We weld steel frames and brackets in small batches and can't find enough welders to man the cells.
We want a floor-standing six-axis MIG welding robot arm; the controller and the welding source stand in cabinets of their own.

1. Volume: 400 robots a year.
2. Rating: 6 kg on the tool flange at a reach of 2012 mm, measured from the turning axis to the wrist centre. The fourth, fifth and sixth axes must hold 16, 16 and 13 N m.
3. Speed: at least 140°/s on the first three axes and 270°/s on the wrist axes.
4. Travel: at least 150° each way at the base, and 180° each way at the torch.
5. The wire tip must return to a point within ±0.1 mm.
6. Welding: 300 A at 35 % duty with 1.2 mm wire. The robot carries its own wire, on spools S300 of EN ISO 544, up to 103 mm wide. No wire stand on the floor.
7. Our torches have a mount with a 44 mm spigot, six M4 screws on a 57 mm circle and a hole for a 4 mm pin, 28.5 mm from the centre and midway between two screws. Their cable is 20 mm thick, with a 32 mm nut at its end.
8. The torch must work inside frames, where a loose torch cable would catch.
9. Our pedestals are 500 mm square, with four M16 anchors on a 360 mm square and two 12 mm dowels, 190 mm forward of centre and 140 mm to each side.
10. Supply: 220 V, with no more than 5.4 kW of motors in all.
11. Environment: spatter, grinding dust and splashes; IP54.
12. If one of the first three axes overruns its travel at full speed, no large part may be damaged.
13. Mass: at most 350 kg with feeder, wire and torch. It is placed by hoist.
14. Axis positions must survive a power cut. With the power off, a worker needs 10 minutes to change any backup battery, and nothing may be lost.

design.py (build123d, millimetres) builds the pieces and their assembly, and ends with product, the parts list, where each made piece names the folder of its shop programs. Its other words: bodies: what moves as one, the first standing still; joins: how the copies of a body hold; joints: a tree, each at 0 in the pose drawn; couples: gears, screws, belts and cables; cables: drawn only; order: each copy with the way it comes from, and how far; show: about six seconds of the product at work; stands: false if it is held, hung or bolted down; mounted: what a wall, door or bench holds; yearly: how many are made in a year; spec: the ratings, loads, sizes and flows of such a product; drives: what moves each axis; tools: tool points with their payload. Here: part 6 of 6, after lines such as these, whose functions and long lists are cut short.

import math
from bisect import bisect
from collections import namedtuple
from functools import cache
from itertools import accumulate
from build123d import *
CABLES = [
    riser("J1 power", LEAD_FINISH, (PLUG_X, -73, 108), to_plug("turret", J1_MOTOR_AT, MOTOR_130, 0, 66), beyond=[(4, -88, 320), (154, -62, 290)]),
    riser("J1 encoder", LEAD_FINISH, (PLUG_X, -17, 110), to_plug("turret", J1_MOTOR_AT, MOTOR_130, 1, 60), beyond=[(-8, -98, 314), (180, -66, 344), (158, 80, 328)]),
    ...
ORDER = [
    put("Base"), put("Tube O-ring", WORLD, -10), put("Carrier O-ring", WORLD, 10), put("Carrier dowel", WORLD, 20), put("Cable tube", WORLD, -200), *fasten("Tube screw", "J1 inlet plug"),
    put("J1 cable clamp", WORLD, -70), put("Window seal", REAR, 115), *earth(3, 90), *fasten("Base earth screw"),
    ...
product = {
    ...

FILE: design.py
    # The controller stands in its own cabinet with the mains breaker, the six servo drivers with their overload trips, the brake relays and the stop circuit, whose contactor cuts the drivers and drops the brakes.
    # Motor rail, 3 x 220 V from the drivers, on the heavy connector: J1 and J2 12 A (30 A peak, on the 40 A poles) by their own leads; J3 5 A (13 A, two 10 A poles a phase), J4 to J6 1.6 A (4.8 A) by the power trunk.
    # Each motor's power lead has an earth core, which bonds the motor and its link to the heavy connector's earth contact. From there one lead goes to a stud on the connector plate and one to a bare boss in the base.
    # The signal connector's earth has its own stud. The lower arm, which carries no motor, has a lead of its own to the trunk's earth core.
    # Brake rail, 24 V 3.5 A from the cabinet, one relay an axis: a pair in each motor's power lead, with two common returns in the connector, where 23 of the 24 small poles are thus taken.
    # Encoder rail, 5 V 1.2 A from the drivers, on the signal connector, one RS-485 input an axis: J1 and J2 by their own leads, J3 to J6 by the signal trunk. The battery board backs them up with 3.6 V, 0.3 mA.
    # Each motor's thermal protector has a pair in its encoder's lead, to its driver's trip input.
    # Feeder rail, 24 V 4 A from the welding source, on the signal connector, by a lead of its own (4 x 1 mm2, 0.5 V lost): feed motor and gas valve.
    # The shock sensor's contact (through the torch cable) and the user sockets go to the cabinet's 24 V inputs by the signal trunk.
    # J1's and J2's power leads are 4 x 2.5 + 2 x 0.75 mm2, screened, 12 across. The signal trunk is 15 across: four screened bundles of 3 pairs of 0.14 mm2, 10 cores of 0.25 and 10 of 0.5 mm2.
    # Shielding gas, 15 l/min: gas socket, hose, both junction blocks, the feeder's valve, torch cable, nozzle. The second socket brings air to the turret's outlet.
    # Welding rail, 300 A at 29 V and 35 % duty (177 A rms) from the welding source: socket, welding lead, feeder, torch cable, contact tip; it returns through the work.
    # The cores of the trunks and of the feeder's lead go on without their jackets, with the gas hose, loose in one sleeve from the turret's junction block to the elbow's, and from there as single leads.
    # Each block passes 76 poles: 24 for four motors with earth and brake, 28 for their encoders with battery and screen, 8 for their protectors, 4 for the feeder, 2 for the shock sensor and 10 for the user sockets.
    # The signal connector passes 60: 30 for six encoders with screen, 12 for the protectors, 2 for the battery's voltage, and the last 16 of the blocks.
    # All leads and hoses through J1, the welding lead too, are robot grade for 360 degrees of twist a metre.
    "cables": CABLES,
    "order": ORDER,
    "show": [{"move": {"J1": -40, "J2": 42, "J3": -8, "J4": 0, "J5": -22, "J6": 0}, "seconds": 1.4},
             {"move": {"J1": -20, "J2": 47, "J3": 6, "J4": -25, "J5": -34, "J6": -60}, "seconds": 0.8},
             {"move": {"J1": 20, "J2": 47, "J3": 6, "J4": 25, "J5": -34, "J6": 60}, "seconds": 2, "steady": True},
             {"move": {"J1": 45, "J2": 25, "J3": -20, "J4": 70, "J5": -60, "J6": 170}, "seconds": 1},
             {"move": {"J1": 0, "J2": 0, "J3": 0, "J4": 0, "J5": 0, "J6": 0}, "seconds": 1.3}],
    "spec": {"grams": 318000 + 22000,
             "ip": 54, "volts": 220, "watts": 5200,  # the six motors together
             "loads": [{"joint": joint, "newton_metres": moment} for joint, moment in (("J4", 16), ("J5", 16), ("J6", 13))]},  # the wrist's allowed moments
    "stands": False,
    "mounted": ["Base-1"],
}
